## Background
A server maker needs a tray that carries one 3.5-inch drive in a front bay, with an adapter that lets the same tray carry a 2.5-inch drive. Technicians swap drives while the server runs. The maker's shop works in sheet metal, mouldings and small castings. It has no welding or plating line, and final assembly is by hand.

## Goals
- Either drive plugs directly into the same backplane socket, without a cable.
- The tray is swapped without tools and without moving a neighbour. Drives are changed on the bench with a cross-head screwdriver.
- The connector needs 60 N over its last 3 mm, in and out. The hand gives at most 30 N.
- A finger force of 3 to 10 N releases the grip, which springs out at least 20 mm.
- The light of two backplane lamps shows separately at the front. The tray has no electrical parts.
- Air flowing front to rear takes 10 W from the drive with a 15 K rise.
- The front is earthed to the surfaces above and below it, at contacts no more than 15 mm apart.

## Constraints
- Volume: 200,000 a year.
- Bay opening: 106 mm wide, 28.5 mm high. One side wall has two slots, from 2 to 12 mm behind the mouth, each 4 mm high and centred 4.8 mm above and below mid-height.
- Connector end of the drive: 165.5 mm behind the mouth. The tray may reach 2 mm past it, and 10 mm in front of the mouth when shut.
- Lamps: 1.8 mm from the wall opposite the slots, 2.6 and 5.4 mm from mid-height, away from the drive's base.
- Drives: SFF-8301 (101.6 x 147 x 26.1 mm, 6-32 side holes) and SFF-8201 (69.85 x 100.45 mm, up to 15 mm thick, M3 side holes).
- Vent holes: 5 mm across at most.
- Mass: 250 g at most, with adapter and screws, without a drive.
- The grip bears an outward pull of 30 N.
- Air in the tray: 5 to 60 °C.

## Design

## 4.4 mm for everything beside the drive

The bay is 106 mm wide and the drive 101.6 mm, so both side walls, the light path and all play share 4.4 mm. I spend it like this:

101.6 drive + 0.4 play + 2 x 0.91 sheet + 1.4 light channel + 0.5 sliding rib = 105.72 mm.

That leaves 0.28 mm in the bay. With 1.2 mm sheet the sum is 106.3 mm and the tray doesn't enter.

Height is as tight. The front is 27.5 mm high, 27.8 mm over its rivet heads, in 28.5 mm.

Three load cases matter:
- 60 N from the connector, in and out.
- 30 N on the grip with the handle against its open stop.
- The same 30 N with the handle latched.

## Choices that the bay decides

| Question | Option | Result |
|---|---|---|
| Frame | Moulded plastic rails | The walls still get only 0.91 mm each; plastic is about 90 times less stiff than steel at that thickness. Rejected |
| | One folded steel U | Blank over 400 mm long (102 + 2 x 155), with two unlike rails in one die. Rejected |
| | Front plate and two rails, riveted | Short blanks, each in its own die, no welding. Chosen |
| Plugging in | Push by palm | 60 N against a limit of 30 N. Rejected |
| | Cam handle working in the wall's slots | About 5 N. Chosen |
| Light | Pipes over the drive's broad faces | 0.85 and 1.55 mm remain there, less 0.37 mm of tray play; a 1.2 mm pipe fits neither. Rejected |
| | Pipes in a channel of the side rail | In line with the lamps. Chosen |
| 2.5-inch drive | Held mid-tray | Its connector misses the socket without a cable. Rejected |
| | Held in one corner by an L-shaped adapter | Same connector end, base and side as the large drive. Chosen |

## The handle as a lever

The handle turns on a vertical pin at the slotted wall. Two claws swing about 3 mm out of the tray into the slots and draw it in by about 4 mm. A claw's arm is at most 6.1 mm and the finger presses 67 mm from the pin, so the hand force is 60 x 6.1 / (67 + 6.1) = 5 N, plus springs and friction. On opening, two lobes press on the bay's mouth and push the tray out by up to 3.3 mm.

The open stop governs the strength. The claws' tails meet notch ends in the front plate, 9 mm from the pin. With 30 N at the free end, 72 mm out, the tails take 30 x 72 / 9 = 240 N, or 120 N each. At the claw's narrowest section, 3.8 x 2.8 mm, with a 5.8 mm lever, bending reaches about 103 MPa. PC-ABS would break; die-cast zinc yields at about 210 MPa and holds if both claws bear. The frame is therefore zinc, and the grip between its cheeks is plastic.

## A latch that a pull can't open

The button rocks on a pin in the bezel. Its hook stands 20 mm from that pin, with its face square to the line to the pin, so a pull on the handle gives the button no turning moment. Hook and handle lip overlap by 7 degrees (2.4 mm). The button turns 10 degrees before it meets the front plate, which clears the lip by 1 mm.

The button spring sits 7.4 mm from the pin and the finger ring 5.4 mm. With about 4 N in the spring, the finger needs 4 x 7.4 / 5.4 = 5.5 N at first and about 7 N at the end.

A torsion spring on the pivot pin throws the handle open: by 22 degrees in a bay, where the lobes stop it, and by 55 degrees on the bench. At 22 degrees the free end has moved 72 x sin 22° = 27 mm.

## Air in, interference out

10 W at a 15 K rise needs about 0.55 l/s. The narrowest place in the tray's front is the handle's three windows, 710 mm², where the air moves at 0.8 m/s. Behind them the plate has 82 holes of 4 mm (1,030 mm²). Their 5 mm pitch leaves 1 mm webs, just over the sheet's thickness, which a die can pierce. The adapter's front wall has four windows (1,000 mm²).

A shield of spring strip wraps the plate. It has eight fingers above and eight below, at 11.25 mm pitch, standing 1.3 mm proud. The gap to the bay never exceeds 0.9 mm, so every finger touches.

## One tray, two drives

The rails stand 102 mm apart. The adapter is as wide as a large drive and screws to the same holes. The small drive sits between the adapter's inner wall and the pivot-side rail, a pocket of at most 70.25 mm, and takes M3 screws from both sides. For shipping, the adapter lies turned over in the tray, with two screws on one side and a dimple in a rail hole on the other.

## Pieces and how they are made

At 200,000 a year almost every own piece earns hard tooling.

| Piece | Material | Process and what it asks |
|---|---|---|
| Front plate, pivot rail | Galvanised steel, 0.91 mm | Progressive die; one thickness |
| Button rail | Same | Compound die, then a form press for the 1.4 mm step and the countersinks |
| Adapter | Galvanised steel, 1 mm | Progressive die; round reliefs at bend ends |
| Shield, pipe cover | 301 spring steel, 0.1 and 0.05 mm | Progressive dies |
| Bezel, button, handle body | PC-ABS | Injection moulding; draft, slides or pins for cross holes |
| Handle frame | Zinc, painted | Die casting; draft both ways from the parting |
| Light pipes | Clear PC | Polished mould; gentle bends |
| Pivot pin, handle rivets | C10C steel | Cold heading; soft enough to set |
| Springs | 301 wire | Coiling, wire bending |
| Label | PET film | Steel-rule die |

The sheet is galvanised before pressing, since the shop can't plate. Bought parts are 2.4 mm blind rivets, a 2 mm coiled spring pin, 6-32 clinch nuts and low-head drive screws.

## Building it by hand

1. Clip the shield over the front plate and add the pivot rail.
2. Stake the pipes into the button rail, glue on their cover and add the rail.
3. Pin the button in the bezel. Place the button spring, snap the bezel in and set the four corner rivets.
4. Rivet the handle body into its frame. Hold the torsion spring on a slave pin, place the handle, push the pivot pin through from below and flare its tail.
5. Press the nuts into the adapter, label it, and fit it with two screws. Bag the other two 6-32 and four M3 screws.

## Check against the brief

- Same socket, no cable: met by position, 165.5 mm behind the mouth for both drives.
- Swap without tools: met. Without moving a neighbour: to be tested. The handle's heel swings about 6.7 mm outside the tray, so neighbouring trays need a pitch of about 112.5 mm. The buyer has yet to give the pitch.
- Bench change with a cross-head driver: met.
- Connector travel: about 4 mm in and 3.3 mm out for 3 mm, but the sloping lobes give only about 2.5 mm out on a 1 mm bay wall. Not shown until the wall's thickness is known; a wall under about 1.8 mm needs fuller lobes. Hand force: about 5 N plus friction, to be tested.
- Release force: 5.5 to 7 N estimated, to be tested.
- Grip springs out: geometry allows 27 mm in the bay; the spring is to be tested.
- No electrical parts: met. Two separate lights: brightness and stray light between the pipes to be tested; they run 0.4 mm apart and need a screen if the light mixes.
- Cooling: to be tested. Past a 3.5-inch drive only 2.4 x 101.6 = 244 mm² is open, so the air moves at about 2.3 m/s there.
- Earth contacts: met, 11.25 mm apart.
- Bay: met at nominal sizes, 105.7 mm wide and 27.8 mm high, with the fingers pressed in. The 0.28 mm left in width must take all tolerances; to be added up before release, then tested.
- Reach: met, 8.9 mm in front of the mouth and 1 mm past the connector end.
- Both drive standards: met, side holes 28.5 and 130.1 mm, or 14 and 90.6 mm, from the connector end.
- Vent holes: met, 4 mm. The two claw notches in the plate's web are 4.9 x 3.4 mm and run on into the pivot rail's slots; whether the 5 mm limit covers them is a question for the buyer.
- Mass: about 227 g estimated, to be weighed. Sheet makes up roughly 180 g; 1.2 mm throughout would add about 45 g and miss the limit.
- 30 N on the grip: claws calculated; the latched hook has to be worked out, and the whole path is to be tested.
- 5 to 60 °C: from 20 to 60 °C the pipes outgrow the rail by about 0.34 mm, and their pegs can slide 0.4 mm each way; to be tested.

Weak spots still open:
- An upward knock on the handle may bend the front plate's lower corner at the pivot from about 22 N (estimate); that corner must be stiffened.
- With no drive fitted, 5 N across the pivot rail's tip may leave a set of about 1.3 mm (estimate); its root needs a stronger section.
- The rails take only low-head screws.
- A 3.5-inch drive can be fitted the wrong way up, though only the pivot rail then takes its screws; a stop has to prevent it.
- The adapter's dimple only locates it; the screws hold it.

design.py (build123d, millimetres) builds the pieces and their assembly, and ends with product, the parts list, where each made piece names the folder of its shop programs. Its other words: bodies: what moves as one, the first standing still; joins: how the copies of a body hold; joints: a tree, each at 0 in the pose drawn; after: joints that move first; holds_by: the pair that keeps a setting, or hand, or load; stops: copies that meet at the end of a range; springs: their two ends; order: each copy with the way it comes from, and how far; show: about six seconds of the product at work; stands: false if it is held, hung or bolted down; mounted: what a wall, door or bench holds; set: formed after fitting; beside: lies by the product; part_of: the larger machine; yearly: how many are made in a year; spec: the ratings, loads, sizes and flows of such a product; tools: tool points with their payload.

FILE: design.py
"""Hot-swap tray for a 3.5-inch drive, with its adapter for a 2.5-inch drive.

The tray lies on its back, with the drive's base plane upward; its pieces are drawn about the middle of the tray's front.
The adapter is stowed label up for shipping. For use it is turned over, which brings its three nuts to the rails' upper holes,
its windows behind the handle's, and the small drive's connector to the place of the large one's.
"""
from math import asin, cos, degrees, dist, radians, sin, tan

from build123d import *


# Both drives share the connector end, the base and the side at the pivot rail
DRIVE_END, BASE_Z = 173.5, 12.7
BIG_W, BIG_Y, BIG_Z = 101.6, (DRIVE_END - 130.1, DRIVE_END - 28.5), BASE_Z - 6.35  # SFF-8301, 6-32 side holes
SMALL_W, SMALL_Y, SMALL_Z = 69.85, (DRIVE_END - 90.6, DRIVE_END - 14), BASE_Z - 3  # SFF-8201, M3 side holes

# Front: shield, front plate and rail tabs lie on each other and take four rivets
HALF_H, SEAM_Y, BACK_Y, DRAFT, WALL = 13.75, 9.6, 19, 1, 2
T, BEND_R, FOIL, FOIL_R = 0.91, 0.8, 0.1, 0.6
PLATE_Z, WEB_Y = HALF_H - FOIL, BACK_Y - T
TAB_Z, SEAT_Z = PLATE_Z - T, PLATE_Z - 2 * T
FLANGE_X, SHIELD_X = 52.4, -0.7
RIVET_PITCH, RIVET_Y, RIVET_D, RIVET_HOLE, RIVET_BULB = 93, 14.4, 2.4, 2.5, 3.6  # ISO 15980
RIVET_HEAD, RIVET_SINK, RIVET_CONE, RIVET_ROOM = 4.8, 4, 120, RIVET_BULB + 0.2
CORNERS = [(SHIELD_X + way * RIVET_PITCH / 2, RIVET_Y) for way in (-1, 1)]
FINGERS, FINGER_PITCH, FINGER_W, FINGER_SLIT, FINGER_R, FINGER_RISE = 8, 11.25, 5.3, 0.5, 1.2, 1.3
FINGER_KNEE, FINGER_CREST, FINGER_TIP, NOTCH_Y, NOTCH_Z = 17.9, 15.2, 12.1, 11, 11.6
FINGER_X = [SHIELD_X + (i - (FINGERS - 1) / 2) * FINGER_PITCH for i in range(FINGERS)]
SNAP_X, SNAP_Y0, SNAP_Y1 = FINGER_X[-1] - FINGER_PITCH / 2, 13, 15  # slot for the bezel's snap
VENT_X, VENT_D, VENT_PITCH, VENT_COLUMNS = -39, 4, 5, 18

# Rails, 102 apart for SFF-8301; outlines as (y, z)
RAIL_X, STEP, TAB_END, RAIL_NOSE, TAB_PLAY = 51, 1.4, 17.2, 12.6, 0.05
SIDE_X, TAB_X0, TAB_X1 = RAIL_X + STEP + T, FINGER_X[0] - 3.4, FINGER_X[-1] + 3.4
STEP_Y, STEP_Z, TONGUE_Y, TONGUE_Z, DIMPLE_Y = 23.5, 0.2, 14, 6.5, 159.5
BIG_HOLE, BIG_SINK, SMALL_HOLE, SMALL_SINK = 4.9, 6.2, 4.2, 5.5  # the sinks are as wide as the screws' heads
DETENT_HOLE = 5.4  # the pivot rail's lower front hole clears the adapter's dimple in use
LIP_X, LIP_END = -48.3, 24.5  # the pivot rail's lower tab runs on as a lip that stiffens its root
BUTTON_RAIL = [(TAB_END, -11), (WEB_Y, -11), (WEB_Y, -8.5), (20.5, -8.5), (22.5, -10.5), (153, -8.5), (155, -7.3), (159.5, -8.3),
               (174.5, -7.5), (174.5, 0.5), (171, 2.5), (171, 7), (174, 12.3), (163.5, 12.5), (160.5, 13.5), (155, 13.5), (154.5, 11),
               (36.5, 11), (33, 12.5), (29, 13.5), (20, 13.5), (19.5, 10.5), (WEB_Y, 10.5), (WEB_Y, 11.5), (TAB_END, 11.5)]
PIVOT_RAIL = [(RAIL_NOSE, -14), (LIP_END, -14), (LIP_END, -10.8), (26, -10.8), (28, -13), (60, -13), (170, -10.5), (171, -3.5), (174, -2.5),
              (174, 2), (171, 3), (174, 5), (173, 8), (165, 10), (162, 13.2), (157, 13.2), (154, 10.5), (90, 10.5), (86, 13.2), (19, 13.2),
              (18.5, 10.8), (TAB_END, 10.8), (TAB_END, 14), (RAIL_NOSE, 14)]  # its two humps carry the SFF-8201 holes
PIVOT_RAIL_HOLES = {(y, z): BIG_HOLE for y in BIG_Y for z in (BIG_Z, -BIG_Z)}  # the lower two take the stowed adapter
PIVOT_RAIL_HOLES[BIG_Y[0], -BIG_Z] = DETENT_HOLE
RIB_H, RIB_R = 0.5, 0.6
RIBS = [(88, 0, 145, 2.7), (27, 8.6, 23, 1.6), (27, -8.6, 23, 1.6)]  # y, z, length, width: one to slide on, two across the root

# Light pipes: height in the rail's channel, height at the indicator
PIPES = {"activity": (-2.6, 5.3), "status": (-5.4, -5.3)}
PIPE_H, PIPE_X0, PIPE_X1, JOG_Y0, JOG_Y1 = 2.4, RAIL_X + 0.1, RAIL_X + STEP - 0.1, 5, 17.5
LAMP_X, LAMP_W, PEG_Y, PEG_L, PEG_H = 47.3, 2, 26, 1.8, 1.4
STAKE_Y, STAKE_D, STAKE_HOLE, STAKE_HEAD = 170.5, 1.3, 1.4, 2.4
FILM, COVER_Y0, COVER_Y1 = 0.05, 30, 135
COVER = [(SIDE_X - T, -8.7), (SIDE_X - T, -7.2), (RAIL_X, -6.7), (RAIL_X, 3)]  # its section as (x, z)

# Handle
PIVOT_X, PIN_D, PIN_TAIL, PIN_BORE, PIN_PLAY, OPEN, EAR = -49.3, 2.5, 1.9, 1.1, 0.1, 55, 3.5
PIVOT = (PIVOT_X, SEAM_Y)
PIN_ENDS = {1: (PIN_TAIL + PIN_PLAY, 2.8), -1: (PIN_D + PIN_PLAY, 3.7)}  # hole and countersink, above and below
HANDLE_X0, HANDLE_X1, HANDLE_D, HEEL_TIP, END_SLANT = -52.8, 22.6, 8.8, (-55.4, 3), tan(radians(28))
CHEEK_Z, BODY_Z, BODY_Y, CORE_Z, GROOVE_Z = 11.85, 11.75, 0.2, 9.7, 10.5
STUDS, STUD_D, STUD_HOLE, STUD_HEAD, STUD_SINK = [(-44.2, 4.3), (14.8, 4.3)], 2.5, 2.7, 5, 0.8
WINDOW_X0, WINDOW_X1, WINDOW_Z, FUNNEL, MULLION_Y, MULLION_W = -36, 13, 9.4, 3.5, 2, 1.8
LABEL_RECESS, THUMB_PANEL = (-49, -5, -38, 8), (14, -WINDOW_Z, 20.8, WINDOW_Z)
BARS, BAR_Y0, BAR_Y1, BARB_X, BARB_END, BARB_Z = [(-45, -37), (12.5, 17.3)], 7, 9, 15.8, 16, 10
COIL_WIRE, COIL_R, COIL_PITCH, COIL_TURNS, LEG_IN, LEG_OUT, FOOT, FOOT_R = 0.7, 1.9, 0.75, 7, 55, 30, 2.5, 1.5
COIL_ANGLE = 360 * COIL_TURNS + 180 - LEG_IN + LEG_OUT
COIL_H = COIL_PITCH * COIL_ANGLE / 360

# Cam, as (x, y) from the pivot. It straddles the bay's wall, whose mouth lies at y = 8 and whose slots run from y = 10 to 20:
# the hooks draw the tray in by 4, and the lobes, after 22 degrees of free swing, push it out by 3.3
HUB_R, CAM_R, CLAW_Z0, CLAW_Z1, CLAW_GAP, CLAW_WINDOW = 2.9, 0.4, 3.4, 6.2, 0.3, 20.2
HOOK = [(0, 0), (-2.7, 0.3), (-2.9, 1.3), (-6.1, 0.2)]
LOBE = [(-2.7, -0.8), (-2.3, -2.7), (-4.9, -3.6), (-4.6, -5)]
NECK = [(2.2, -4.6), (3.7, -2.5), (11.5, -2.5), (11.5, -0.8), (0.4, 2.8)]  # laps under the cheek along the heel
STOP_X, STOP_Y = 3.2, 9.9  # the claw's tail when the handle is open: it lies on the end of a notch in the front plate's web

# Bezel and button
FACE_Y, BROW_Z, HOUSING_X, PANEL, PANEL_DEPTH = -0.6, 11, 23.6, (42.5, -10.4, 50.5, 10.4), 0.3
INNER_Y = FACE_Y + WALL
SHELF_Z, LUG_Z, LUG_END, RIM_X, SNAP_W, SNAP_H, LEAD_IN = 11.4, 10.4, 17.9, 19.5, 4.6, 0.4, 0.9
BUTTON_X0, BUTTON_X1, BUTTON_Z, GAP, RING_D, RING_BORE = 23.8, 39.4, 9.6, 0.25, 6.2, 4
HINGE, PRESS, HINGE_D, HINGE_L, HINGE_TOP, HINGE_HOLE, HINGE_EYE = (37, 2.8), 10, 2, 26, 12.8, 1.98, 2.35
CATCH_R, NOSE_ANGLE, BARB_ANGLE = 20, 153.5, 146.5  # the hook's face is square to the hinge, so the handle's pull can't open it
SPRING_X, SPRING_D, SPRING_WIRE, SPRING_L, SEAT_D, SEAT_H = 29.6, 5.5, 0.5, WEB_Y - INNER_Y, 3.2, 0.9

# Adapter: as wide as an SFF-8301 drive, with a pocket for an SFF-8201 one
AT, AR, CORNER_NOTCH, RELIEF = 1, 1.2, 4, 3.5
A_X0, A_X1 = -RAIL_X, BIG_W - RAIL_X
ARM_X = A_X1 - SMALL_W
SINK_PAD = 7  # metal round each of the inner wall's countersunk holes
A_FRONT, DECK_Y0, DECK_Y1, ARM_END, BRIDGE_Y0, BRIDGE_Y1, TAIL_Y = 25, 30.5, 66, 110.5, 139.5, 149.5, SMALL_Y[1] + SINK_PAD / 2
LIP = 3.4  # runs beside the window to the bridge
AIR_X, AIR_Z, AIR_W, AIR_H, AIR_PITCH, AIR_WINDOWS = -10, -1.2, 14, 18, 16.5, 4  # across the width of the pocket
NUTS, NUT_HOLE, NUT_D, NUT_H = [(A_X0, BIG_Y[0], 1), (A_X0, BIG_Y[1], 1), (A_X1, BIG_Y[0], -1)], 4.75, 6.4, 2.4
DETENT_D, DETENT_H = 3.6, 0.8  # a dimple whose flanks ride over the rail; stowed, it rests in the button rail's front hole
BIG_SCREW, SMALL_SCREW, HEAD_H = (3.5, BIG_SINK, 4), (3, SMALL_SINK, 3.5), 0.8  # thread, head, length
LABEL_W, LABEL_L, LABEL_T = 97, 34.5, 0.15

LIFT = HALF_H + FINGER_RISE
CUT, KEEP, UP = Mode.SUBTRACT, Mode.INTERSECT, (Align.CENTER, Align.CENTER, Align.MIN)


def side(x):
    return Plane.YZ.offset(x)


def front(y):
    return Plane.XZ.offset(-y)


def level(z):
    return Plane.XY.offset(z)


def rect(u0, v0, u1, v1):
    return [(u0, v0), (u1, v0), (u1, v1), (u0, v1)]


def centred(u, v, w, h):
    return rect(u - w / 2, v - h / 2, u + w / 2, v + h / 2)


def polar(centre, r, angle):
    return centre[0] + r * cos(radians(angle)), centre[1] + r * sin(radians(angle))


def pad(plane, points, depth, r=0, taper=0, mode=Mode.ADD):
    """Sketches an outline with corners of radius r, and extrudes it."""
    with BuildSketch(plane) as outline:
        Polygon(*points, align=None)
        if r:
            fillet(outline.vertices(), r)
    extrude(outline.sketch, depth, taper=taper, mode=mode)


def trim(points, r=0):
    """Keeps what lies within an outline seen from above."""
    pad(level(-LIFT), points, 2 * LIFT, r, mode=KEEP)


def rounds(plane, places, d, depth, taper=0, mode=Mode.ADD):
    """Round bosses or holes."""
    with BuildSketch(plane) as circles, Locations(*places):
        Circle(d / 2)
    extrude(circles.sketch, depth, taper=taper, mode=mode)


def pierce(places, d):
    rounds(level(-LIFT), places, d, 2 * LIFT, mode=CUT)


def sunk_holes(plane, places, d, sink, cone=90, depth=T):
    with Locations(plane), Locations(*places):
        CounterSinkHole(d / 2, sink / 2, depth, cone)


def strip(plane, points, r, thickness, width, mode=Mode.ADD):
    """A bent strip, whose section lies to the left of the line through the points."""
    with BuildSketch(plane) as section:
        with BuildLine():
            FilletPolyline(*points, radius=r)
            offset(amount=thickness, side=Side.LEFT)
        make_face()
    extrude(section.sketch, width, mode=mode)


def lathed(profile):
    with BuildPart() as body:
        with BuildSketch(Plane.XZ):
            Polygon(*profile, align=None)
        revolve(axis=Axis.Z)
    return body.part


def heel(y):
    """A point of the handle's heel, which just clears the front plate's ears when it is open."""
    return PIVOT_X + (y - SEAM_Y + (EAR + 0.15) / cos(radians(OPEN))) / tan(radians(OPEN)), y


def about_pivot(points, turn=0):
    return [polar(polar(PIVOT, x, turn), y, turn + 90) for x, y in points]


def spring_leg(angle, heading, y, z):
    """Tangent point on the coil, knee, and tip of the foot that lies at y."""
    x0, y0 = polar((0, 0), COIL_R, angle)
    knee = x0 + (y - SEAM_Y - y0) / tan(radians(heading))
    return [(x0, y0, z), (knee, y - SEAM_Y, z), (knee + FOOT, y - SEAM_Y, z)]


def pin_profile(d, grip, head, tail, height, edge=0.15):
    """A headed pin with its tail peened."""
    z, end = grip / 2, grip / 2 + height
    return [(0, end), (head / 2 - edge, end), (head / 2, end - edge), (head / 2, z), (d / 2, z),
            (d / 2, -z), (tail / 2, -z), (tail / 2, edge - end), (tail / 2 - edge, -end), (0, -end)]


HANDLE_PLAN = [(HANDLE_X0, 0), (HANDLE_X1, 0), (HANDLE_X1 - HANDLE_D * END_SLANT, HANDLE_D), heel(HANDLE_D), heel(4.4), HEEL_TIP]
HOUSING_PLAN = [(HOUSING_X, FACE_Y), (SIDE_X + 1, FACE_Y), (SIDE_X + 1, SEAM_Y), (HOUSING_X - (SEAM_Y - FACE_Y) * END_SLANT, SEAM_Y)]
EAR_EDGE = [(-FLANGE_X, SEAM_Y - EAR), (PIVOT_X + 0.6, SEAM_Y - EAR), (PIVOT_X + 3.8, SEAM_Y), (FLANGE_X, SEAM_Y)]
NOSE, RAMP_FOOT = polar(HINGE, CATCH_R, NOSE_ANGLE), (BUTTON_X0, INNER_Y)
BARB_ROOT, BARB_TIP = (polar(HINGE, CATCH_R + 0.1, angle) for angle in (NOSE_ANGLE + 2, BARB_ANGLE))
TOE_ANGLE = 180 - degrees(asin((WEB_Y - HINGE[1]) / CATCH_R))  # where the pressed button meets the front plate
VENT_GRID = [(VENT_X + VENT_PITCH * (i + row % 2 / 2), row * VENT_PITCH * sin(radians(60)))
             for row in range(3) for i in range(VENT_COLUMNS - row % 2)]
VENTS = [p for p in VENT_GRID if dist(p, (SPRING_X, 0)) > 5.5 and dist(p, (polar(HINGE, CATCH_R, TOE_ANGLE)[0], BUTTON_Z - 1)) > 3]
PEGS, STAKES = [centred(PEG_Y, z, PEG_L, PEG_H) for z, _ in PIPES.values()], [(STAKE_Y, z) for z, _ in PIPES.values()]
PLATE_LEG = spring_leg(90 + LEG_IN, LEG_IN, WEB_Y - COIL_WIRE / 2, -COIL_H / 2)
HANDLE_LEG = spring_leg(LEG_OUT - 90, LEG_OUT, BAR_Y1 + COIL_WIRE / 2, COIL_H / 2)
PIN_HEAD, PIN_FLARE = PIN_ENDS[-1][1], PIN_ENDS[1][1]
PIVOT_PIN = [(0, -HALF_H), (PIN_HEAD / 2, -HALF_H), (PIN_HEAD / 2, -PLATE_Z), (PIN_D / 2, (PIN_HEAD - PIN_D) / 2 - PLATE_Z),
             (PIN_D / 2, SEAT_Z), (PIN_TAIL / 2, SEAT_Z), (PIN_TAIL / 2, PLATE_Z - (PIN_FLARE - PIN_TAIL) / 2), (PIN_FLARE / 2, PLATE_Z),
             (0.9, PLATE_Z), (PIN_BORE / 2, PLATE_Z - 0.4), (PIN_BORE / 2, TAB_Z - 0.2), (0, TAB_Z - 0.4)]
HANDLE_RIVET = pin_profile(STUD_D, 2 * (HALF_H - STUD_SINK), STUD_HEAD, 4.2, STUD_SINK)


def rail_form(skin):
    """What lies inside the button rail's inner face (skin 0) or its outer face (skin T)."""
    x, e = RAIL_X + STEP + skin, skin * tan(radians(22.5))
    drive_band = [(TONGUE_Y + e, STEP_Z + e), (190, STEP_Z + e), (190, 25), (STEP_Y + e, 25), (STEP_Y + e, TONGUE_Z - e), (TONGUE_Y + e, TONGUE_Z - e)]
    with BuildPart() as form:
        pad(front(5), rect(35, -SEAT_Z - skin, x, SEAT_Z + skin), -13.6)
        fillet(form.edges().filter_by(Axis.Y).group_by(Axis.X)[-1], BEND_R + skin)
        pad(front(18.6), rect(35, -18, x, 18), -162)
        pad(side(x), drive_band, -STEP, r=2 - e, taper=45, mode=CUT)
        rounds(side(x), [(DIMPLE_Y, STEP_Z + 1.5)], 6 - 2 * e, -STEP, taper=45, mode=CUT)
    return form.part


def make_button_rail():
    with BuildPart() as rail:
        add(rail_form(T))
        add(rail_form(0), mode=CUT)
        with BuildPart(mode=KEEP):
            pad(side(TAB_X1), BUTTON_RAIL, 12, r=0.4)
            # the tabs' rear edges are coined round and lie in the front plate's bends, which keeps the rail square on its rivets
            pad(side(TAB_X1), rect(0, -TAB_Z, WEB_Y - TAB_PLAY, TAB_Z), 12, r=BEND_R)
        trim(rect(TAB_X1, SEAM_Y + TAB_PLAY, 60, 180), r=0.8)
        pierce(CORNERS, RIVET_HOLE)
        sunk_holes(side(RAIL_X + T), [(y, BIG_Z) for y in BIG_Y], BIG_HOLE, BIG_SINK)
        sunk_holes(side(SIDE_X), STAKES, STAKE_HOLE, STAKE_HEAD)
        for peg in PEGS:
            pad(side(SIDE_X), peg, -T, r=0.4, mode=CUT)
    return rail.part


def make_pivot_rail():
    x, root, ear_x, ear_y = -RAIL_X - T, RIVET_Y + 2, BEND_R - RAIL_X, RAIL_NOSE - BEND_R
    ear = [*EAR_EDGE[:3], (EAR_EDGE[2][0], root), (ear_x, root), (ear_x, ear_y), (-FLANGE_X, ear_y)]
    with BuildPart() as rail:
        strip(front(RAIL_NOSE), [(TAB_X0, -SEAT_Z), (-RAIL_X, -SEAT_Z), (-RAIL_X, SEAT_Z), (TAB_X0, SEAT_Z)], BEND_R, T, RAIL_NOSE - TAB_END)
        fillet(rail.edges().filter_by(Axis.Z).group_by(Axis.X)[-1], 0.8)
        strip(front(TAB_END), [(LIP_X, -SEAT_Z), (-RAIL_X, -SEAT_Z), (-RAIL_X, 0)], BEND_R, T, TAB_END - LIP_END)
        for y, z in ((TAB_END, 0), (LIP_END, -HALF_H)):
            pad(side(x), rect(y, z, DRIVE_END + 1, HALF_H), T)
        pad(side(x), PIVOT_RAIL, 12, r=0.4, mode=KEEP)
        for y, z, length, width in RIBS:
            for face, mode in ((x, Mode.ADD), (x + T, CUT)):
                pad(side(face), centred(y, z, length + 2 * RIB_H, width + 2 * RIB_H), -RIB_H, r=RIB_R + RIB_H, taper=45, mode=mode)
        for way, (hole, _) in PIN_ENDS.items():  # an ear for the pivot pin and a window for the claw
            pad(level(way * SEAT_Z), ear, way * T, r=0.4)
            rounds(level(way * SEAT_Z), [PIVOT], hole, way * T, mode=CUT)
            pad(side(x), rect(SEAM_Y, way * (CLAW_Z0 - CLAW_GAP), CLAW_WINDOW, way * (CLAW_Z1 + CLAW_GAP)), T, r=0.8, mode=CUT)
        pierce(CORNERS, RIVET_HOLE)
        outside = Plane((x, 0, 0), x_dir=(0, -1, 0), z_dir=(-1, 0, 0))
        for (y, z), hole in PIVOT_RAIL_HOLES.items():
            sunk_holes(outside, [(-y, z)], hole, BIG_SINK)
        sunk_holes(outside, [(-y, SMALL_Z) for y in SMALL_Y], SMALL_HOLE, SMALL_SINK)
    return rail.part


def front_half(y, z, r, thickness, y0, y1, notch_x):
    """The upper half of the front plate, or of the shield that lies over it."""
    rear, reach = [(FLANGE_X, y0), (RAIL_X, y1), (RAIL_X, BACK_Y + 3)], FINGER_W / 2 + FINGER_SLIT
    with BuildPart() as half:
        strip(side(-FLANGE_X), [(0, z), (y, z), (y, 0)], r, thickness, 2 * FLANGE_X)
        trim([*EAR_EDGE, *rear, *[(-u, v) for u, v in rear[::-1]]], r=0.6)  # the flange covers the tabs, the web fits between the rails
        for x in FINGER_X:
            pad(level(NOTCH_Z), rect(x - reach, NOTCH_Y, x + reach, BACK_Y + 1), 3, r=0.4, mode=CUT)
        pad(level(NOTCH_Z), rect(FINGER_X[-2], SNAP_Y0, FINGER_X[-1], SNAP_Y1), 3, mode=CUT)
        pad(front(TAB_END), rect(-FLANGE_X, CLAW_Z0 - CLAW_GAP, notch_x, CLAW_Z1 + CLAW_GAP), -3, r=0.3, mode=CUT)
        rounds(front(TAB_END), VENTS, VENT_D, -3, mode=CUT)
    return half.part


def pass_lip():
    """Opens the corner through which the pivot rail's lip runs"""
    pad(front(TAB_END - 0.1), rect(-FLANGE_X - 1, -LIFT, LIP_X + 0.4, BEND_R - SEAT_Z + 0.3), -3, r=0.4, mode=CUT)

def make_front_plate():
    with BuildPart() as plate:
        add(front_half(WEB_Y, TAB_Z, BEND_R, T, TAB_END - 0.1, TAB_END - 0.1, PIVOT_X + STOP_X))
        sunk_holes(level(PLATE_Z), CORNERS, RIVET_HOLE, RIVET_SINK, RIVET_CONE)
        mirror(about=Plane.XY)
        pass_lip()
        for way, (hole, sink) in PIN_ENDS.items():
            sunk_holes(Plane((*PIVOT, way * PLATE_Z), z_dir=(0, 0, way)), [(0, 0)], hole, sink)
        rounds(front(WEB_Y), [(SPRING_X, 0)], SEAT_D + T, SEAT_H)  # collar for the button spring
        rounds(front(BACK_Y), [(SPRING_X, 0)], SEAT_D, T + SEAT_H, mode=CUT)
    return plate.part


def make_shield():
    """Each finger rises from the web, arches over its notch in the front plate and dips its free tip into it."""
    finger = [(FINGER_TIP, PLATE_Z - 0.3), (FINGER_CREST, PLATE_Z + FINGER_RISE + 0.16), (FINGER_KNEE, PLATE_Z), (BACK_Y, PLATE_Z), (BACK_Y, NOTCH_Z)]
    with BuildPart() as shield:
        add(front_half(BACK_Y, PLATE_Z, FOIL_R, FOIL, TAB_END, TAB_END + 0.9, PIVOT_X + STOP_X + CLAW_GAP))
        for x in FINGER_X:
            strip(side(x - FINGER_W / 2), finger, (FINGER_R, FINGER_R, FOIL_R), FOIL, FINGER_W)
        pierce(CORNERS, RIVET_SINK + 2 * FOIL)  # the rivets' heads pinch these rims
        mirror(about=Plane.XY)  # the lower fingers
        pass_lip()
        for way, (_, sink) in PIN_ENDS.items():
            rounds(level(way * PLATE_Z), [PIVOT], sink + 0.2, way * FOIL, mode=CUT)
    return shield.part


def bezel_room():
    """The bezel's hollow, open to the rear: for latch, light pipes and air"""
    rear, depth = front(LUG_END), LUG_END - INNER_Y
    with BuildPart() as room:
        pad(rear, rect(10, -SHELF_Z, TAB_X1 - 1, SHELF_Z), depth, taper=DRAFT)
        pad(rear, rect(TAB_X1 - 3, -LUG_Z, SIDE_X - WALL + 0.3, LUG_Z), depth, r=0.6, taper=DRAFT / 2)
    return room.part


def make_bezel():
    brow = [(FACE_Y, -BROW_Z), (0, -HALF_H), (BACK_Y, -HALF_H), (BACK_Y, HALF_H), (0, HALF_H), (FACE_Y, BROW_Z)]
    flank = [(0, FACE_Y), (SIDE_X - 0.2, FACE_Y), (SIDE_X, SEAM_Y), (SIDE_X, BACK_Y), (0, BACK_Y)]
    rim_z, catch_y, end = TAB_Z - 0.05, SNAP_Y0 + 0.05, SNAP_Y1 - 0.1
    snap = [(SEAM_Y, rim_z), (catch_y, rim_z), (catch_y, TAB_Z + SNAP_H), (catch_y + 0.4, TAB_Z + SNAP_H), (end, rim_z - 0.1)]
    with BuildPart() as bezel:
        pad(level(-HALF_H), flank, 2 * HALF_H, r=1.2)
        pad(side(0), brow, SIDE_X + 1, r=0.6, mode=KEEP)
        trim(HOUSING_PLAN)
        # a rim and two snaps inside the front plate, and two lugs that the rivets' tails locate without clamping them
        pad(front(SEAM_Y), rect(RIM_X, -rim_z, TAB_X1 - 0.2, rim_z), SEAM_Y - NOTCH_Y)
        pad(side(SNAP_X - SNAP_W / 2), [*snap, *[(y, -z) for y, z in snap[::-1]]], SNAP_W)
        pad(front(SEAM_Y), rect(TAB_X1 - 0.2, -SEAT_Z, RAIL_X, SEAT_Z), SEAM_Y - LUG_END)
        add(bezel_room(), mode=CUT)
        pad(front(INNER_Y), rect(0, -BUTTON_Z - GAP, BUTTON_X1 + GAP, BUTTON_Z + GAP), WALL, r=0.8, mode=CUT)
        pad(front(FACE_Y), rect(*PANEL), -PANEL_DEPTH, r=1, taper=10, mode=CUT)
        for _, z in PIPES.values():  # plain windows for the two lit symbols
            pad(front(INNER_Y), centred(LAMP_X, z, LAMP_W + 0.2, PIPE_H + 0.2), WALL, r=0.3, mode=CUT)
            pad(front(INNER_Y), centred(LAMP_X, z, LAMP_W + 1.4, PIPE_H + 1.4), LEAD_IN, r=1, taper=40, mode=CUT)  # lead-in
        pierce(CORNERS, RIVET_ROOM)
        rounds(level(-HALF_H), [HINGE], HINGE_HOLE, HALF_H + HINGE_TOP, mode=CUT)
    return bezel.part


def make_button():
    toe = polar(HINGE, CATCH_R, TOE_ANGLE + PRESS)
    lug_y, middle = HINGE[1] + 2.6, [((BUTTON_X0 + BUTTON_X1) / 2, 0)]
    plan = [RAMP_FOOT, (BUTTON_X1, INNER_Y), (BUTTON_X1, lug_y - 1.2), (BUTTON_X1 - 1.2, lug_y), polar(toe, 1.2, PRESS),
            toe, polar(HINGE, CATCH_R, BARB_ANGLE), NOSE]
    with BuildPart() as button:
        pad(front(INNER_Y), rect(BUTTON_X0, -BUTTON_Z, BUTTON_X1, BUTTON_Z), WALL, r=0.6, taper=DRAFT)
        with BuildPart():  # all behind the face
            pad(front(INNER_Y), rect(10, BUTTON_Z - WALL, 45, BUTTON_Z), -16, taper=DRAFT)  # one web from hinge to hook
            pad(front(INNER_Y), rect(25, BUTTON_Z - 1, 29, SHELF_Z - 0.5), -WALL, taper=DRAFT)  # stop behind the bezel's wall
            trim(plan)
            pierce([HINGE], HINGE_EYE)
            mirror(about=Plane.XY)
        rounds(front(INNER_Y), [(SPRING_X, 0)], SEAT_D, -2.5, taper=5)
        rounds(front(FACE_Y), middle, RING_D, 0.25, taper=20)
        rounds(front(FACE_Y), middle, RING_BORE, 0.25, taper=-20, mode=CUT)
    return button.part


def cheek_gap(half=CHEEK_Z):
    """The room between the handle frame's cheeks, which opens to the front."""
    edge = [(y, half - y * tan(radians(2 * DRAFT))) for y in (-30, 40)]
    with BuildPart() as gap:
        pad(side(-90), [*edge, *[(y, -z) for y, z in edge[::-1]]], 150)
    return gap.part


def layer(z0, z1, reach=12):
    """A layer of the handle frame, which thins both ways from the die's parting."""
    fall = reach * tan(radians(DRAFT))
    with BuildPart() as slab:
        pad(side(-60), [(BAR_Y1 - reach, z0 + fall), (BAR_Y1, z0), (BAR_Y1 + reach, z0 + fall),
                        (BAR_Y1 + reach, z1 - fall), (BAR_Y1, z1), (BAR_Y1 - reach, z1 - fall)], 90)
    return slab.part


def make_handle_frame():
    claw = about_pivot(HOOK) + about_pivot([(STOP_X, STOP_Y), (STOP_X, -1)], OPEN)
    barb = [(BARB_X, BAR_Y0), (BARB_ROOT[0] - 0.15, BAR_Y0), BARB_ROOT, BARB_TIP, polar(BARB_TIP, 0.7, 95),
            (BARB_ROOT[0], BARB_END), (BARB_X + 0.8, BARB_END), (BARB_X, BAR_Y1)]
    with BuildPart() as frame:
        pad(level(CHEEK_Z - 1), HANDLE_PLAN, HALF_H - CHEEK_Z + 1, r=0.7)
        chamfer(frame.faces().sort_by(Axis.Z)[-1].edges(), 0.4)
        add(cheek_gap(), mode=CUT)
        for left, right in BARS:
            pad(level(0), [(left + 0.1, BAR_Y0), (right - 0.1, BAR_Y0), (right, BAR_Y1), (left, BAR_Y1)], CHEEK_Z)
        with BuildPart():  # lobe and neck, claw, hub
            for outline, top in ((about_pivot(LOBE + NECK), HALF_H), (claw[::-1], CLAW_Z1)):
                with BuildPart() as cam:
                    pad(level(CLAW_Z0), outline, top - CLAW_Z0, r=CAM_R)
                    draft(cam.faces().filter_by(Plane.XY, reverse=True), level(CLAW_Z0), DRAFT)
            rounds(level(CLAW_Z0), [PIVOT], 2 * HUB_R, HALF_H - CLAW_Z0, taper=DRAFT)
            add(layer(CLAW_Z0, LIFT), mode=KEEP)
            add(cheek_gap(), mode=KEEP)
        with BuildPart():  # latch barb
            pad(level(0), barb, BARB_Z)
            add(layer(-BARB_Z, BARB_Z), mode=KEEP)
        pierce([PIVOT], PIN_D + PIN_PLAY)
        with Locations(level(HALF_H)), Locations(*STUDS):
            CounterBoreHole(STUD_HOLE / 2, STUD_HEAD / 2 + 0.15, STUD_SINK, 3)
        mirror(about=Plane.XY)
    return frame.part


def vent_windows():
    """The handle's funnel, parted in three."""
    x0, x1 = WINDOW_X0 + FUNNEL, WINDOW_X1 - FUNNEL
    with BuildPart() as windows:
        pad(front(BODY_Y), rect(WINDOW_X0 - 1, -WINDOW_Z, WINDOW_X1 + 1, WINDOW_Z), BODY_Y - HANDLE_D, taper=DRAFT)
        trim([(WINDOW_X0, BODY_Y), (WINDOW_X1, BODY_Y), (x1, HANDLE_D), (x0, HANDLE_D)])
        for i in (1, 2):
            pad(front(HANDLE_D), centred(x0 + i * (x1 - x0) / 3, 0, MULLION_W, 2 * HALF_H), HANDLE_D - MULLION_Y, taper=DRAFT, mode=CUT)
    return windows.part


def make_handle_body():
    face, lean = front(BODY_Y), FUNNEL * (HANDLE_D - WALL) / (HANDLE_D - BODY_Y)
    x0, z0, x1, z1 = LABEL_RECESS
    with BuildPart() as body:
        add(cheek_gap(BODY_Z))
        trim(HANDLE_PLAN, r=0.7)
        pad(face, centred(0, 0, 120, 30), 1, mode=CUT)
        for x, bar, way in ((WINDOW_X0, BARS[0][1], -1), (WINDOW_X1, BARS[1][0], 1)):  # both ends are cored from behind
            with BuildPart(mode=CUT):
                pad(front(HANDLE_D), centred(0, 0, 130, 2 * CORE_Z), HANDLE_D - BODY_Y - WALL, taper=DRAFT)
                trim([(way * 60, WALL), (x + way * 1.1, WALL), (x + way * (1.1 - lean), HANDLE_D), (way * 60, HANDLE_D)])
            pad(front(BAR_Y0 - 0.2), rect(way * 60, -HALF_H, bar - way * 0.4, HALF_H), -3, mode=CUT)
        pad(level(-HALF_H), [(x + 0.1, y - 0.3) for x, y in about_pivot(LOBE + NECK)], 2 * HALF_H, mode=CUT)  # room for the frame's necks
        add(vent_windows(), mode=CUT)
        pad(face, rect(*LABEL_RECESS), -0.3, r=0.8, taper=10, mode=CUT)
        rounds(face, [((x0 + x1) / 2, (z0 + z1) / 2)], 2.4, -0.7, taper=30, mode=CUT)
        pad(face, rect(*THUMB_PANEL), -0.25, r=0.8, taper=10, mode=CUT)
        for z in (GROOVE_Z, -GROOVE_Z):
            pad(face, centred(0, z, 120, 0.6), -0.25, taper=20, mode=CUT)
        pierce(STUDS, STUD_HOLE)
    return body.part


def pipe_line(x, lamp_x):
    """One flank of a light pipe seen from above, from the bezel to the backplane."""
    return [(lamp_x, FACE_Y + PANEL_DEPTH), (lamp_x, JOG_Y0), (x, JOG_Y1), (x, DRIVE_END + 0.5)]


def light_pipe(z, lamp_z):
    """Leads a backplane lamp's light along the button rail's channel to the bezel"""
    course = [(-1, lamp_z), (JOG_Y0, lamp_z), (JOG_Y1, z), (DRIVE_END + 1, z)]
    with BuildPart() as pipe:
        pad(level(-HALF_H), pipe_line(PIPE_X1, LAMP_X + LAMP_W / 2) + pipe_line(PIPE_X0, LAMP_X - LAMP_W / 2)[::-1], 2 * HALF_H)
        fillet(pipe.edges().filter_by(Axis.Z).filter_by_position(Axis.Y, JOG_Y0 - 1, JOG_Y1 + 1), 8)
        strip(side(TAB_X1), [(u, v - PIPE_H / 2) for u, v in course], 6, PIPE_H, 12, mode=KEEP)
        for y in (PEG_Y, STAKE_Y):  # shoulders keep the pipe off the metal
            pad(side(PIPE_X1), centred(y, z, 2.6, PIPE_H - 0.2), SIDE_X - T - PIPE_X1, r=0.6)
        pad(side(SIDE_X - T), centred(PEG_Y, z, PEG_L - 0.8, PEG_H - 0.2), T - 0.1, r=0.3)  # slides as the pipe warms
        rounds(side(SIDE_X - T), [(STAKE_Y, z)], STAKE_D, T)
        rounds(side(SIDE_X), [(STAKE_Y, z)], STAKE_HEAD, (STAKE_D - STAKE_HEAD) / 2, taper=45)  # heat-staked flush in the rail
    return pipe.part


def make_activity_pipe():
    return light_pipe(*PIPES["activity"])


def make_status_pipe():
    return light_pipe(*PIPES["status"])


def make_pipe_cover():
    """Foil with adhesive on its two edges, which shuts the light pipes in the rail's channel and keeps the drive off them"""
    with BuildPart() as cover:
        strip(front(COVER_Y0), COVER, 0.3, FILM, COVER_Y0 - COVER_Y1)
    return cover.part


def make_adapter():
    top, skirt, leg = BASE_Z - AT, BASE_Z - AT - AR - 0.3, 5
    left, wall_y, arm_y = [(A_X0 + AT, leg), (A_X0 + AT, top)], A_FRONT + AT + 0.4, DECK_Y1 + RELIEF
    inner_wall = [(arm_y, -BASE_Z), (TAIL_Y, -BASE_Z), (TAIL_Y, -3), (BRIDGE_Y1, 3.5), (BRIDGE_Y1, skirt), (arm_y, skirt)]
    with BuildPart() as adapter:
        for x, y0, y1 in ((A_X1, DECK_Y0, DECK_Y1), (ARM_X, arm_y, ARM_END), (ARM_X, BRIDGE_Y0, BRIDGE_Y1)):  # deck, arm, bridge
            strip(front(y0), [*left, (x - AT, top), (x - AT, leg)], AR, AT, y0 - y1)
        strip(front(ARM_END), [*left, (A_X0 + LIP, top)], AR, AT, ARM_END - BRIDGE_Y0)
        strip(front(DECK_Y1), [*left, (ARM_X - AT - AR - 1, top)], AR, AT, -RELIEF)
        rounds(level(top), [(ARM_X - AT - AR - 1, DECK_Y1 + RELIEF / 2)], RELIEF, AT, mode=CUT)
        strip(side(A_X0 + CORNER_NOTCH), [(A_FRONT + AT, leg), (A_FRONT + AT, top), (DECK_Y0, top)], AR, AT, BIG_W - 2 * CORNER_NOTCH)
        pad(front(A_FRONT), rect(A_X0, -BASE_Z, A_X1, skirt), -AT, r=1)
        pad(side(A_X0), rect(wall_y, -BASE_Z, BRIDGE_Y1, skirt), AT, r=1)
        pad(side(A_X1), rect(wall_y, -BASE_Z, DECK_Y1, skirt), -AT, r=1)
        pad(side(ARM_X), inner_wall, -AT, r=1)
        rounds(side(ARM_X), [(BRIDGE_Y0 - 1.2, skirt - 0.4)], 2.2, -AT, mode=CUT)  # bend relief
        rounds(side(A_X0), [(BRIDGE_Y0 - 1.2, 7.5)], 2.2, AT, mode=CUT)
        for y in SMALL_Y:
            pad(side(ARM_X), centred(y, -SMALL_Z, SINK_PAD, SINK_PAD), -AT, r=1)
        inside = Plane((ARM_X - AT, 0, 0), x_dir=(0, -1, 0), z_dir=(-1, 0, 0))
        sunk_holes(inside, [(-y, -SMALL_Z) for y in SMALL_Y], SMALL_HOLE, SMALL_SINK, depth=AT)  # SFF-8201 side holes
        pad(side(A_X0), centred(SMALL_Y[0], -BASE_Z, 9, 17), AT, r=4, mode=CUT)  # lets the screwdriver in
        for x, y, way in NUTS:
            rounds(side(x), [(y, -BIG_Z)], NUT_HOLE, way * AT, mode=CUT)
        for face, mode in ((A_X1, Mode.ADD), (A_X1 - AT, CUT)):
            rounds(side(face), [(BIG_Y[0], BIG_Z)], DETENT_D + 2 * DETENT_H, DETENT_H, taper=45, mode=mode)
        for i in range(AIR_WINDOWS):
            pad(front(A_FRONT), centred(AIR_X + i * AIR_PITCH, AIR_Z, AIR_W, AIR_H), -AT, r=1.5, mode=CUT)
    return adapter.part


def make_label():
    with BuildPart() as label:
        pad(Plane.XY, centred(0, 0, LABEL_W, LABEL_L), LABEL_T, r=1)
    return label.part


def make_pivot_pin():
    """Flush at both ends. Its hollow tail is flared against a shoulder, so setting it doesn't close the ears on the handle."""
    return lathed(PIVOT_PIN)


def make_handle_rivet():
    return lathed(HANDLE_RIVET)


def make_handle_spring():
    """Torsion spring on the pivot pin, with a foot on the front plate and one on the handle's bar"""
    with BuildPart() as spring:
        Cylinder(COIL_R + COIL_WIRE / 2 + 0.01, COIL_H + COIL_WIRE + 0.02)
        Hole(COIL_R - COIL_WIRE / 2 - 0.01)
        for leg in (PLATE_LEG, HANDLE_LEG):
            with BuildLine() as path:
                FilletPolyline(*leg, radius=FOOT_R)
            with BuildSketch(Plane(leg[0], z_dir=Vector(leg[1]) - leg[0])):
                Circle(COIL_WIRE / 2)
            sweep(path=path.line)
    return spring.part


def make_button_spring():
    with BuildPart() as spring:
        Cylinder(SPRING_D / 2, SPRING_L, align=UP)
        Hole(SPRING_D / 2 - SPRING_WIRE)
    return spring.part


def make_spring_pin():
    with BuildPart() as pin:
        Cylinder(HINGE_D / 2, HINGE_L, align=UP)
        chamfer(pin.edges().filter_by(GeomType.CIRCLE), 0.15)
        Hole(HINGE_D / 2 - 0.25)
    return pin.part


def make_blind_rivet():
    """Countersunk and hollow, as set on the rail's tab."""
    r, head, bulb, grip = RIVET_D / 2, RIVET_HEAD / 2, RIVET_BULB / 2, PLATE_Z - SEAT_Z
    top, neck = ((d - RIVET_SINK) / 2 / tan(radians(RIVET_CONE / 2)) for d in (RIVET_HEAD, RIVET_D))
    return lathed([(0.8, -0.5), (head - 0.6, top), (head, top), (r, neck), (r, -grip), (bulb, -grip),
                   (bulb, -grip - 1.2), (r, -grip - 2.2), (0.8, -grip - 2.2)])


def make_clinch_nut():
    """Its knurled shank bites into the adapter's wall, and its body lies inside, so the screw draws it onto its seat."""
    r, knurl = BIG_SCREW[0] / 2, NUT_HOLE / 2 + 0.04
    return lathed([(r, 0.05 - AT), (knurl, 0.05 - AT), (knurl, 0), (NUT_D / 2, 0), (NUT_D / 2, NUT_H), (r, NUT_H)])

def make_screw(d, head, length):
    """A drive screw, with a low, undercut countersunk head."""
    r = d / 2
    with BuildPart() as screw:
        add(lathed([(0, 0), (head / 2, 0), (head / 2 - HEAD_H, -HEAD_H), (r, -HEAD_H), (r, 0.3 - length), (r - 0.3, -length), (0, -length)]))
        for w, h in ((2.8, 0.6), (0.6, 2.8)):
            pad(Plane.XY, centred(0, 0, w, h), -0.7, mode=CUT)
    return screw.part


if __name__ == "__main__":
    tray = Pos(0, 0, LIFT)
    stud, rivet, nut = make_handle_rivet(), make_blind_rivet(), make_clinch_nut()
    screw, small_screw = make_screw(*BIG_SCREW), make_screw(*SMALL_SCREW)
    screw_places = [tray * Pos(-RAIL_X - T, y, -BIG_Z) * Rot(0, -90, 0) for y in BIG_Y]
    bagged = [Pos(-62, 70 + 8 * i, 0) * Rot(180, 0, 0) for i in range(6)]  # the kit's other screws lie behind the pivot rail
    assembly = Compound(children=[
        tray * make_front_plate(),  # Front plate-1
        tray * make_shield(),  # EMI shield-1
        tray * make_button_rail(),  # Button rail-1
        tray * make_pivot_rail(),  # Pivot rail-1
        tray * make_activity_pipe(),  # Activity light pipe-1
        tray * make_status_pipe(),  # Status light pipe-1
        tray * make_pipe_cover(),  # Pipe cover-1
        tray * make_bezel(),  # Bezel-1
        tray * make_button(),  # Button-1
        tray * Pos(*HINGE, HINGE_TOP - HINGE_L) * make_spring_pin(),  # Button pin-1
        tray * Pos(SPRING_X, WEB_Y, 0) * Rot(90, 0, 0) * make_button_spring(),  # Button spring-1
        *[tray * Pos(x, y, 0) * Rot(0, turn, 0) * Pos(0, 0, PLATE_Z) * rivet for turn in (0, 180) for x, y in CORNERS],  # Corner rivet
        tray * make_handle_frame(),  # Handle frame-1
        tray * make_handle_body(),  # Handle body-1
        *[tray * Pos(x, y, 0) * stud for x, y in STUDS],  # Handle rivet
        tray * Pos(*PIVOT, 0) * make_handle_spring(),  # Handle spring-1
        tray * Pos(*PIVOT, 0) * make_pivot_pin(),  # Pivot pin-1
        tray * make_adapter(),  # Adapter-1
        *[tray * Pos(x + way * AT, y, -BIG_Z) * Rot(0, way * 90, 0) * nut for x, y, way in NUTS],  # Press nut
        tray * Pos((A_X0 + A_X1) / 2, (DECK_Y0 + DECK_Y1) / 2, BASE_Z) * make_label(),  # Label-1
        *[place * screw for place in screw_places + bagged[:2]],  # Adapter screw
        *[place * small_screw for place in bagged[2:]],  # Small drive screw
    ])

STEEL, SPRING_STEEL, PIN_STEEL, BLACK = "galvanised steel DX51D", "stainless spring steel 301", "cold-heading steel C10C", "#23232b plastic"
LEFT, RIGHT, AHEAD, BEHIND, BELOW, ABOVE = [-1, 0, 0], [1, 0, 0], [0, -1, 0], [0, 1, 0], [0, 0, -1], [0, 0, 1]
SHUT = round(-degrees((SEAM_Y - HANDLE_D) / (HANDLE_PLAN[2][0] - PIVOT_X)), 2)  # overtravel that lets the hook snap home


def made(name, material, finish, **more):
    return {name: {"folder": name.lower().replace(" ", "_"), "material": material, "finish": finish, **more}}


def at(x, y, z=0):
    return Vector(x, y, z + LIFT)


def put(copies, way, travel=30):
    return {"put": copies.split(", "), "from": way, "travel": travel}


def drive_screw(size, pitch, d, head, length):
    return {"bought": f"drive screw {size} x {length}, low undercut countersunk head {head} x {HEAD_H}, cross recess", "material": "steel", "finish": "zinc steel",
            "threads": [{"male": True, "d": d, "pitch": pitch, "from": [0, 0, -HEAD_H], "to": [0, 0, -length]}]}


UNC_32 = round(25.4 / 32, 3)
BAGGED = ["Adapter screw-3", "Adapter screw-4", *[f"Small drive screw-{i}" for i in (1, 2, 3, 4)]]
product = {
    "name": "3.5-inch hot-swap drive tray with 2.5-inch adapter",
    "yearly": 200000,
    "pieces": {
        **made("Front plate", STEEL, "zinc steel"),
        **made("EMI shield", SPRING_STEEL, "stainless steel", flexible=True),
        **made("Button rail", STEEL, "zinc steel"),
        **made("Pivot rail", STEEL, "zinc steel"),
        **made("Activity light pipe", "PC", "clear", set=True),
        **made("Status light pipe", "PC", "clear", set=True),
        **made("Pipe cover", SPRING_STEEL, "stainless steel", flexible=True),
        **made("Bezel", "PC-ABS", BLACK),
        **made("Button", "PC-ABS", BLACK),
        **made("Button spring", SPRING_STEEL, "stainless steel"),
        **made("Handle frame", "zinc", "#a9a9ad paint"),
        **made("Handle body", "PC-ABS", BLACK),
        **made("Handle rivet", PIN_STEEL, "zinc steel", set=True),
        **made("Handle spring", SPRING_STEEL, "stainless steel"),
        **made("Pivot pin", PIN_STEEL, "zinc steel", set=True),
        **made("Adapter", STEEL, "zinc steel"),
        **made("Label", "PET", "#dfe3ee plastic"),
        "Button pin": {"bought": f"light coiled spring pin ISO 8751 {HINGE_D} x {HINGE_L}", "material": "spring steel", "finish": "blackened steel"},
        "Corner rivet": {"bought": "countersunk steel blind rivet ISO 15980 2.4 x 6", "material": "steel", "finish": "zinc steel", "set": True},
        "Press nut": {"bought": f"self-clinching nut 6-32 UNC, {NUT_D} x {NUT_H}, knurled shank for a {NUT_HOLE} hole", "material": "steel", "finish": "zinc steel",
                      "threads": [{"male": False, "d": BIG_SCREW[0], "pitch": UNC_32, "from": [0, 0, 0.05 - AT], "to": [0, 0, NUT_H]}]},
        "Adapter screw": drive_screw("6-32 UNC", UNC_32, *BIG_SCREW),  # three hold the adapter in use, or four the large drive
        "Small drive screw": drive_screw("M3", 0.5, *SMALL_SCREW),
    },
    "bodies": {"tray": ["Front plate-1"], "button": ["Button-1"],
               "handle": ["Handle frame-1", "Handle body-1", "Handle rivet-1", "Handle rivet-2"]},
    "joins": [
        *[[f"Corner rivet-{i}", "Pivot rail-1" if i % 2 else "Button rail-1", "stake"] for i in (1, 2, 3, 4)],
        ["Bezel-1", "Front plate-1", "snap"],
        ["Adapter-1", "Button rail-1", "snap"],
        *[[f"Handle rivet-{i}", "Handle frame-1", "stake"] for i in (1, 2)],
        *[[f"Press nut-{i}", "Adapter-1", "press"] for i in (1, 2, 3)],
        *[[f"{name} light pipe-1", "Button rail-1", "stake"] for name in ("Activity", "Status")],
        ["Pivot pin-1", "Front plate-1", "stake"],
        ["Button pin-1", "Bezel-1", "press"],  # it grips by its own spring
        ["Label-1", "Adapter-1", "glue"],
        ["Pipe cover-1", "Button rail-1", "glue"],
    ],
    "joints": [
        {"name": "button", "type": "hinge", "on": "tray", "moves": "button", "at": at(*HINGE), "axis": BELOW, "range": [0, PRESS]},
        {"name": "handle", "type": "hinge", "on": "tray", "moves": "handle", "at": at(*PIVOT), "axis": BELOW, "range": [SHUT, OPEN],
         "after": {"button": PRESS}, "holds_by": ["Button-1", "Handle frame-1"]},  # only opening needs the button
    ],
    "stops": [{"joint": "button", "at": 0, "between": ["Button-1", "Bezel-1"]},
              {"joint": "button", "at": PRESS, "between": ["Button-1", "Front plate-1"]},
              {"joint": "handle", "at": SHUT, "between": ["Handle frame-1", "Front plate-1"]},
              {"joint": "handle", "at": OPEN, "between": ["Handle frame-1", "Front plate-1"]}],
    "springs": [{"copy": "Button spring-1", "from": ["tray", at(SPRING_X, WEB_Y)], "to": ["button", at(SPRING_X, INNER_Y)]},
                {"copy": "Handle spring-1", "from": ["tray", at(*PIVOT) + PLATE_LEG[-1]], "to": ["handle", at(*PIVOT) + HANDLE_LEG[-1]]}],
    "order": [
        {"put": ["Front plate-1"]},
        put("EMI shield-1", BEHIND),
        put("Pivot rail-1", LEFT),
        {"group": "lit rail", "steps": [{"put": ["Button rail-1"]}, put("Activity light pipe-1, Status light pipe-1", LEFT),
                                        put("Pipe cover-1", LEFT)]},
        put("@lit rail", RIGHT),
        put("Button spring-1", AHEAD),
        {"group": "bezel", "steps": [{"put": ["Bezel-1"]}, put("Button-1", BEHIND), put("Button pin-1", BELOW)]},
        put("@bezel", AHEAD),
        put("Corner rivet-1, Corner rivet-2", ABOVE),
        put("Corner rivet-3, Corner rivet-4", BELOW),
        put("Handle spring-1", AHEAD),  # a slave pin holds it between the hubs until the pivot pin is in
        {"group": "handle", "steps": [{"put": ["Handle frame-1"]}, put("Handle body-1", AHEAD), put("Handle rivet-1, Handle rivet-2", ABOVE)]},
        {"put": ["@handle"], "path": [[-2.1, -1.8, 0], [0, -30, 0]]},
        put("Pivot pin-1", BELOW),
        {"group": "adapter", "steps": [{"put": ["Adapter-1"]}, {"put": ["Press nut-1", "Press nut-2"], "path": [[4, 0, 0], [0, 0, -30]]},
                                       {"put": ["Press nut-3"], "path": [[-4, 0, 0], [0, 0, -30]]}, put("Label-1", ABOVE)]},
        put("@adapter", ABOVE),
        put("Adapter screw-1, Adapter screw-2", LEFT),
        put(", ".join(BAGGED), ABOVE),
    ],
    "show": [{"move": {"button": PRESS}, "seconds": 0.8}, {"move": {"handle": OPEN}, "seconds": 1}, {"move": {"button": 0}, "seconds": 1},
             {"move": {"handle": 6}, "seconds": 1.8}, {"move": {"handle": 3, "button": PRESS}, "seconds": 0.5},
             {"move": {"handle": 0}, "seconds": 0.4}, {"move": {"button": 0}, "seconds": 0.4}],
    "stands": False, "part_of": "server", "mounted": ["Button rail-1", "Pivot rail-1"], "beside": BAGGED,
    "spec": {"mates": [["Adapter-1", "drive 2.5 bay"], ["Button rail-1", "drive 3.5 bay"]],  # the second with the adapter out
             "loads": [{"joint": "handle", "newtons": 30}, {"joint": "button", "newtons": 10}],
             "swap": {"pull": AHEAD, "grip": "Handle frame-1", "release": "button", "tools": False},
             "air": {"in": AHEAD, "watts": 10, "rise": 15}},
}
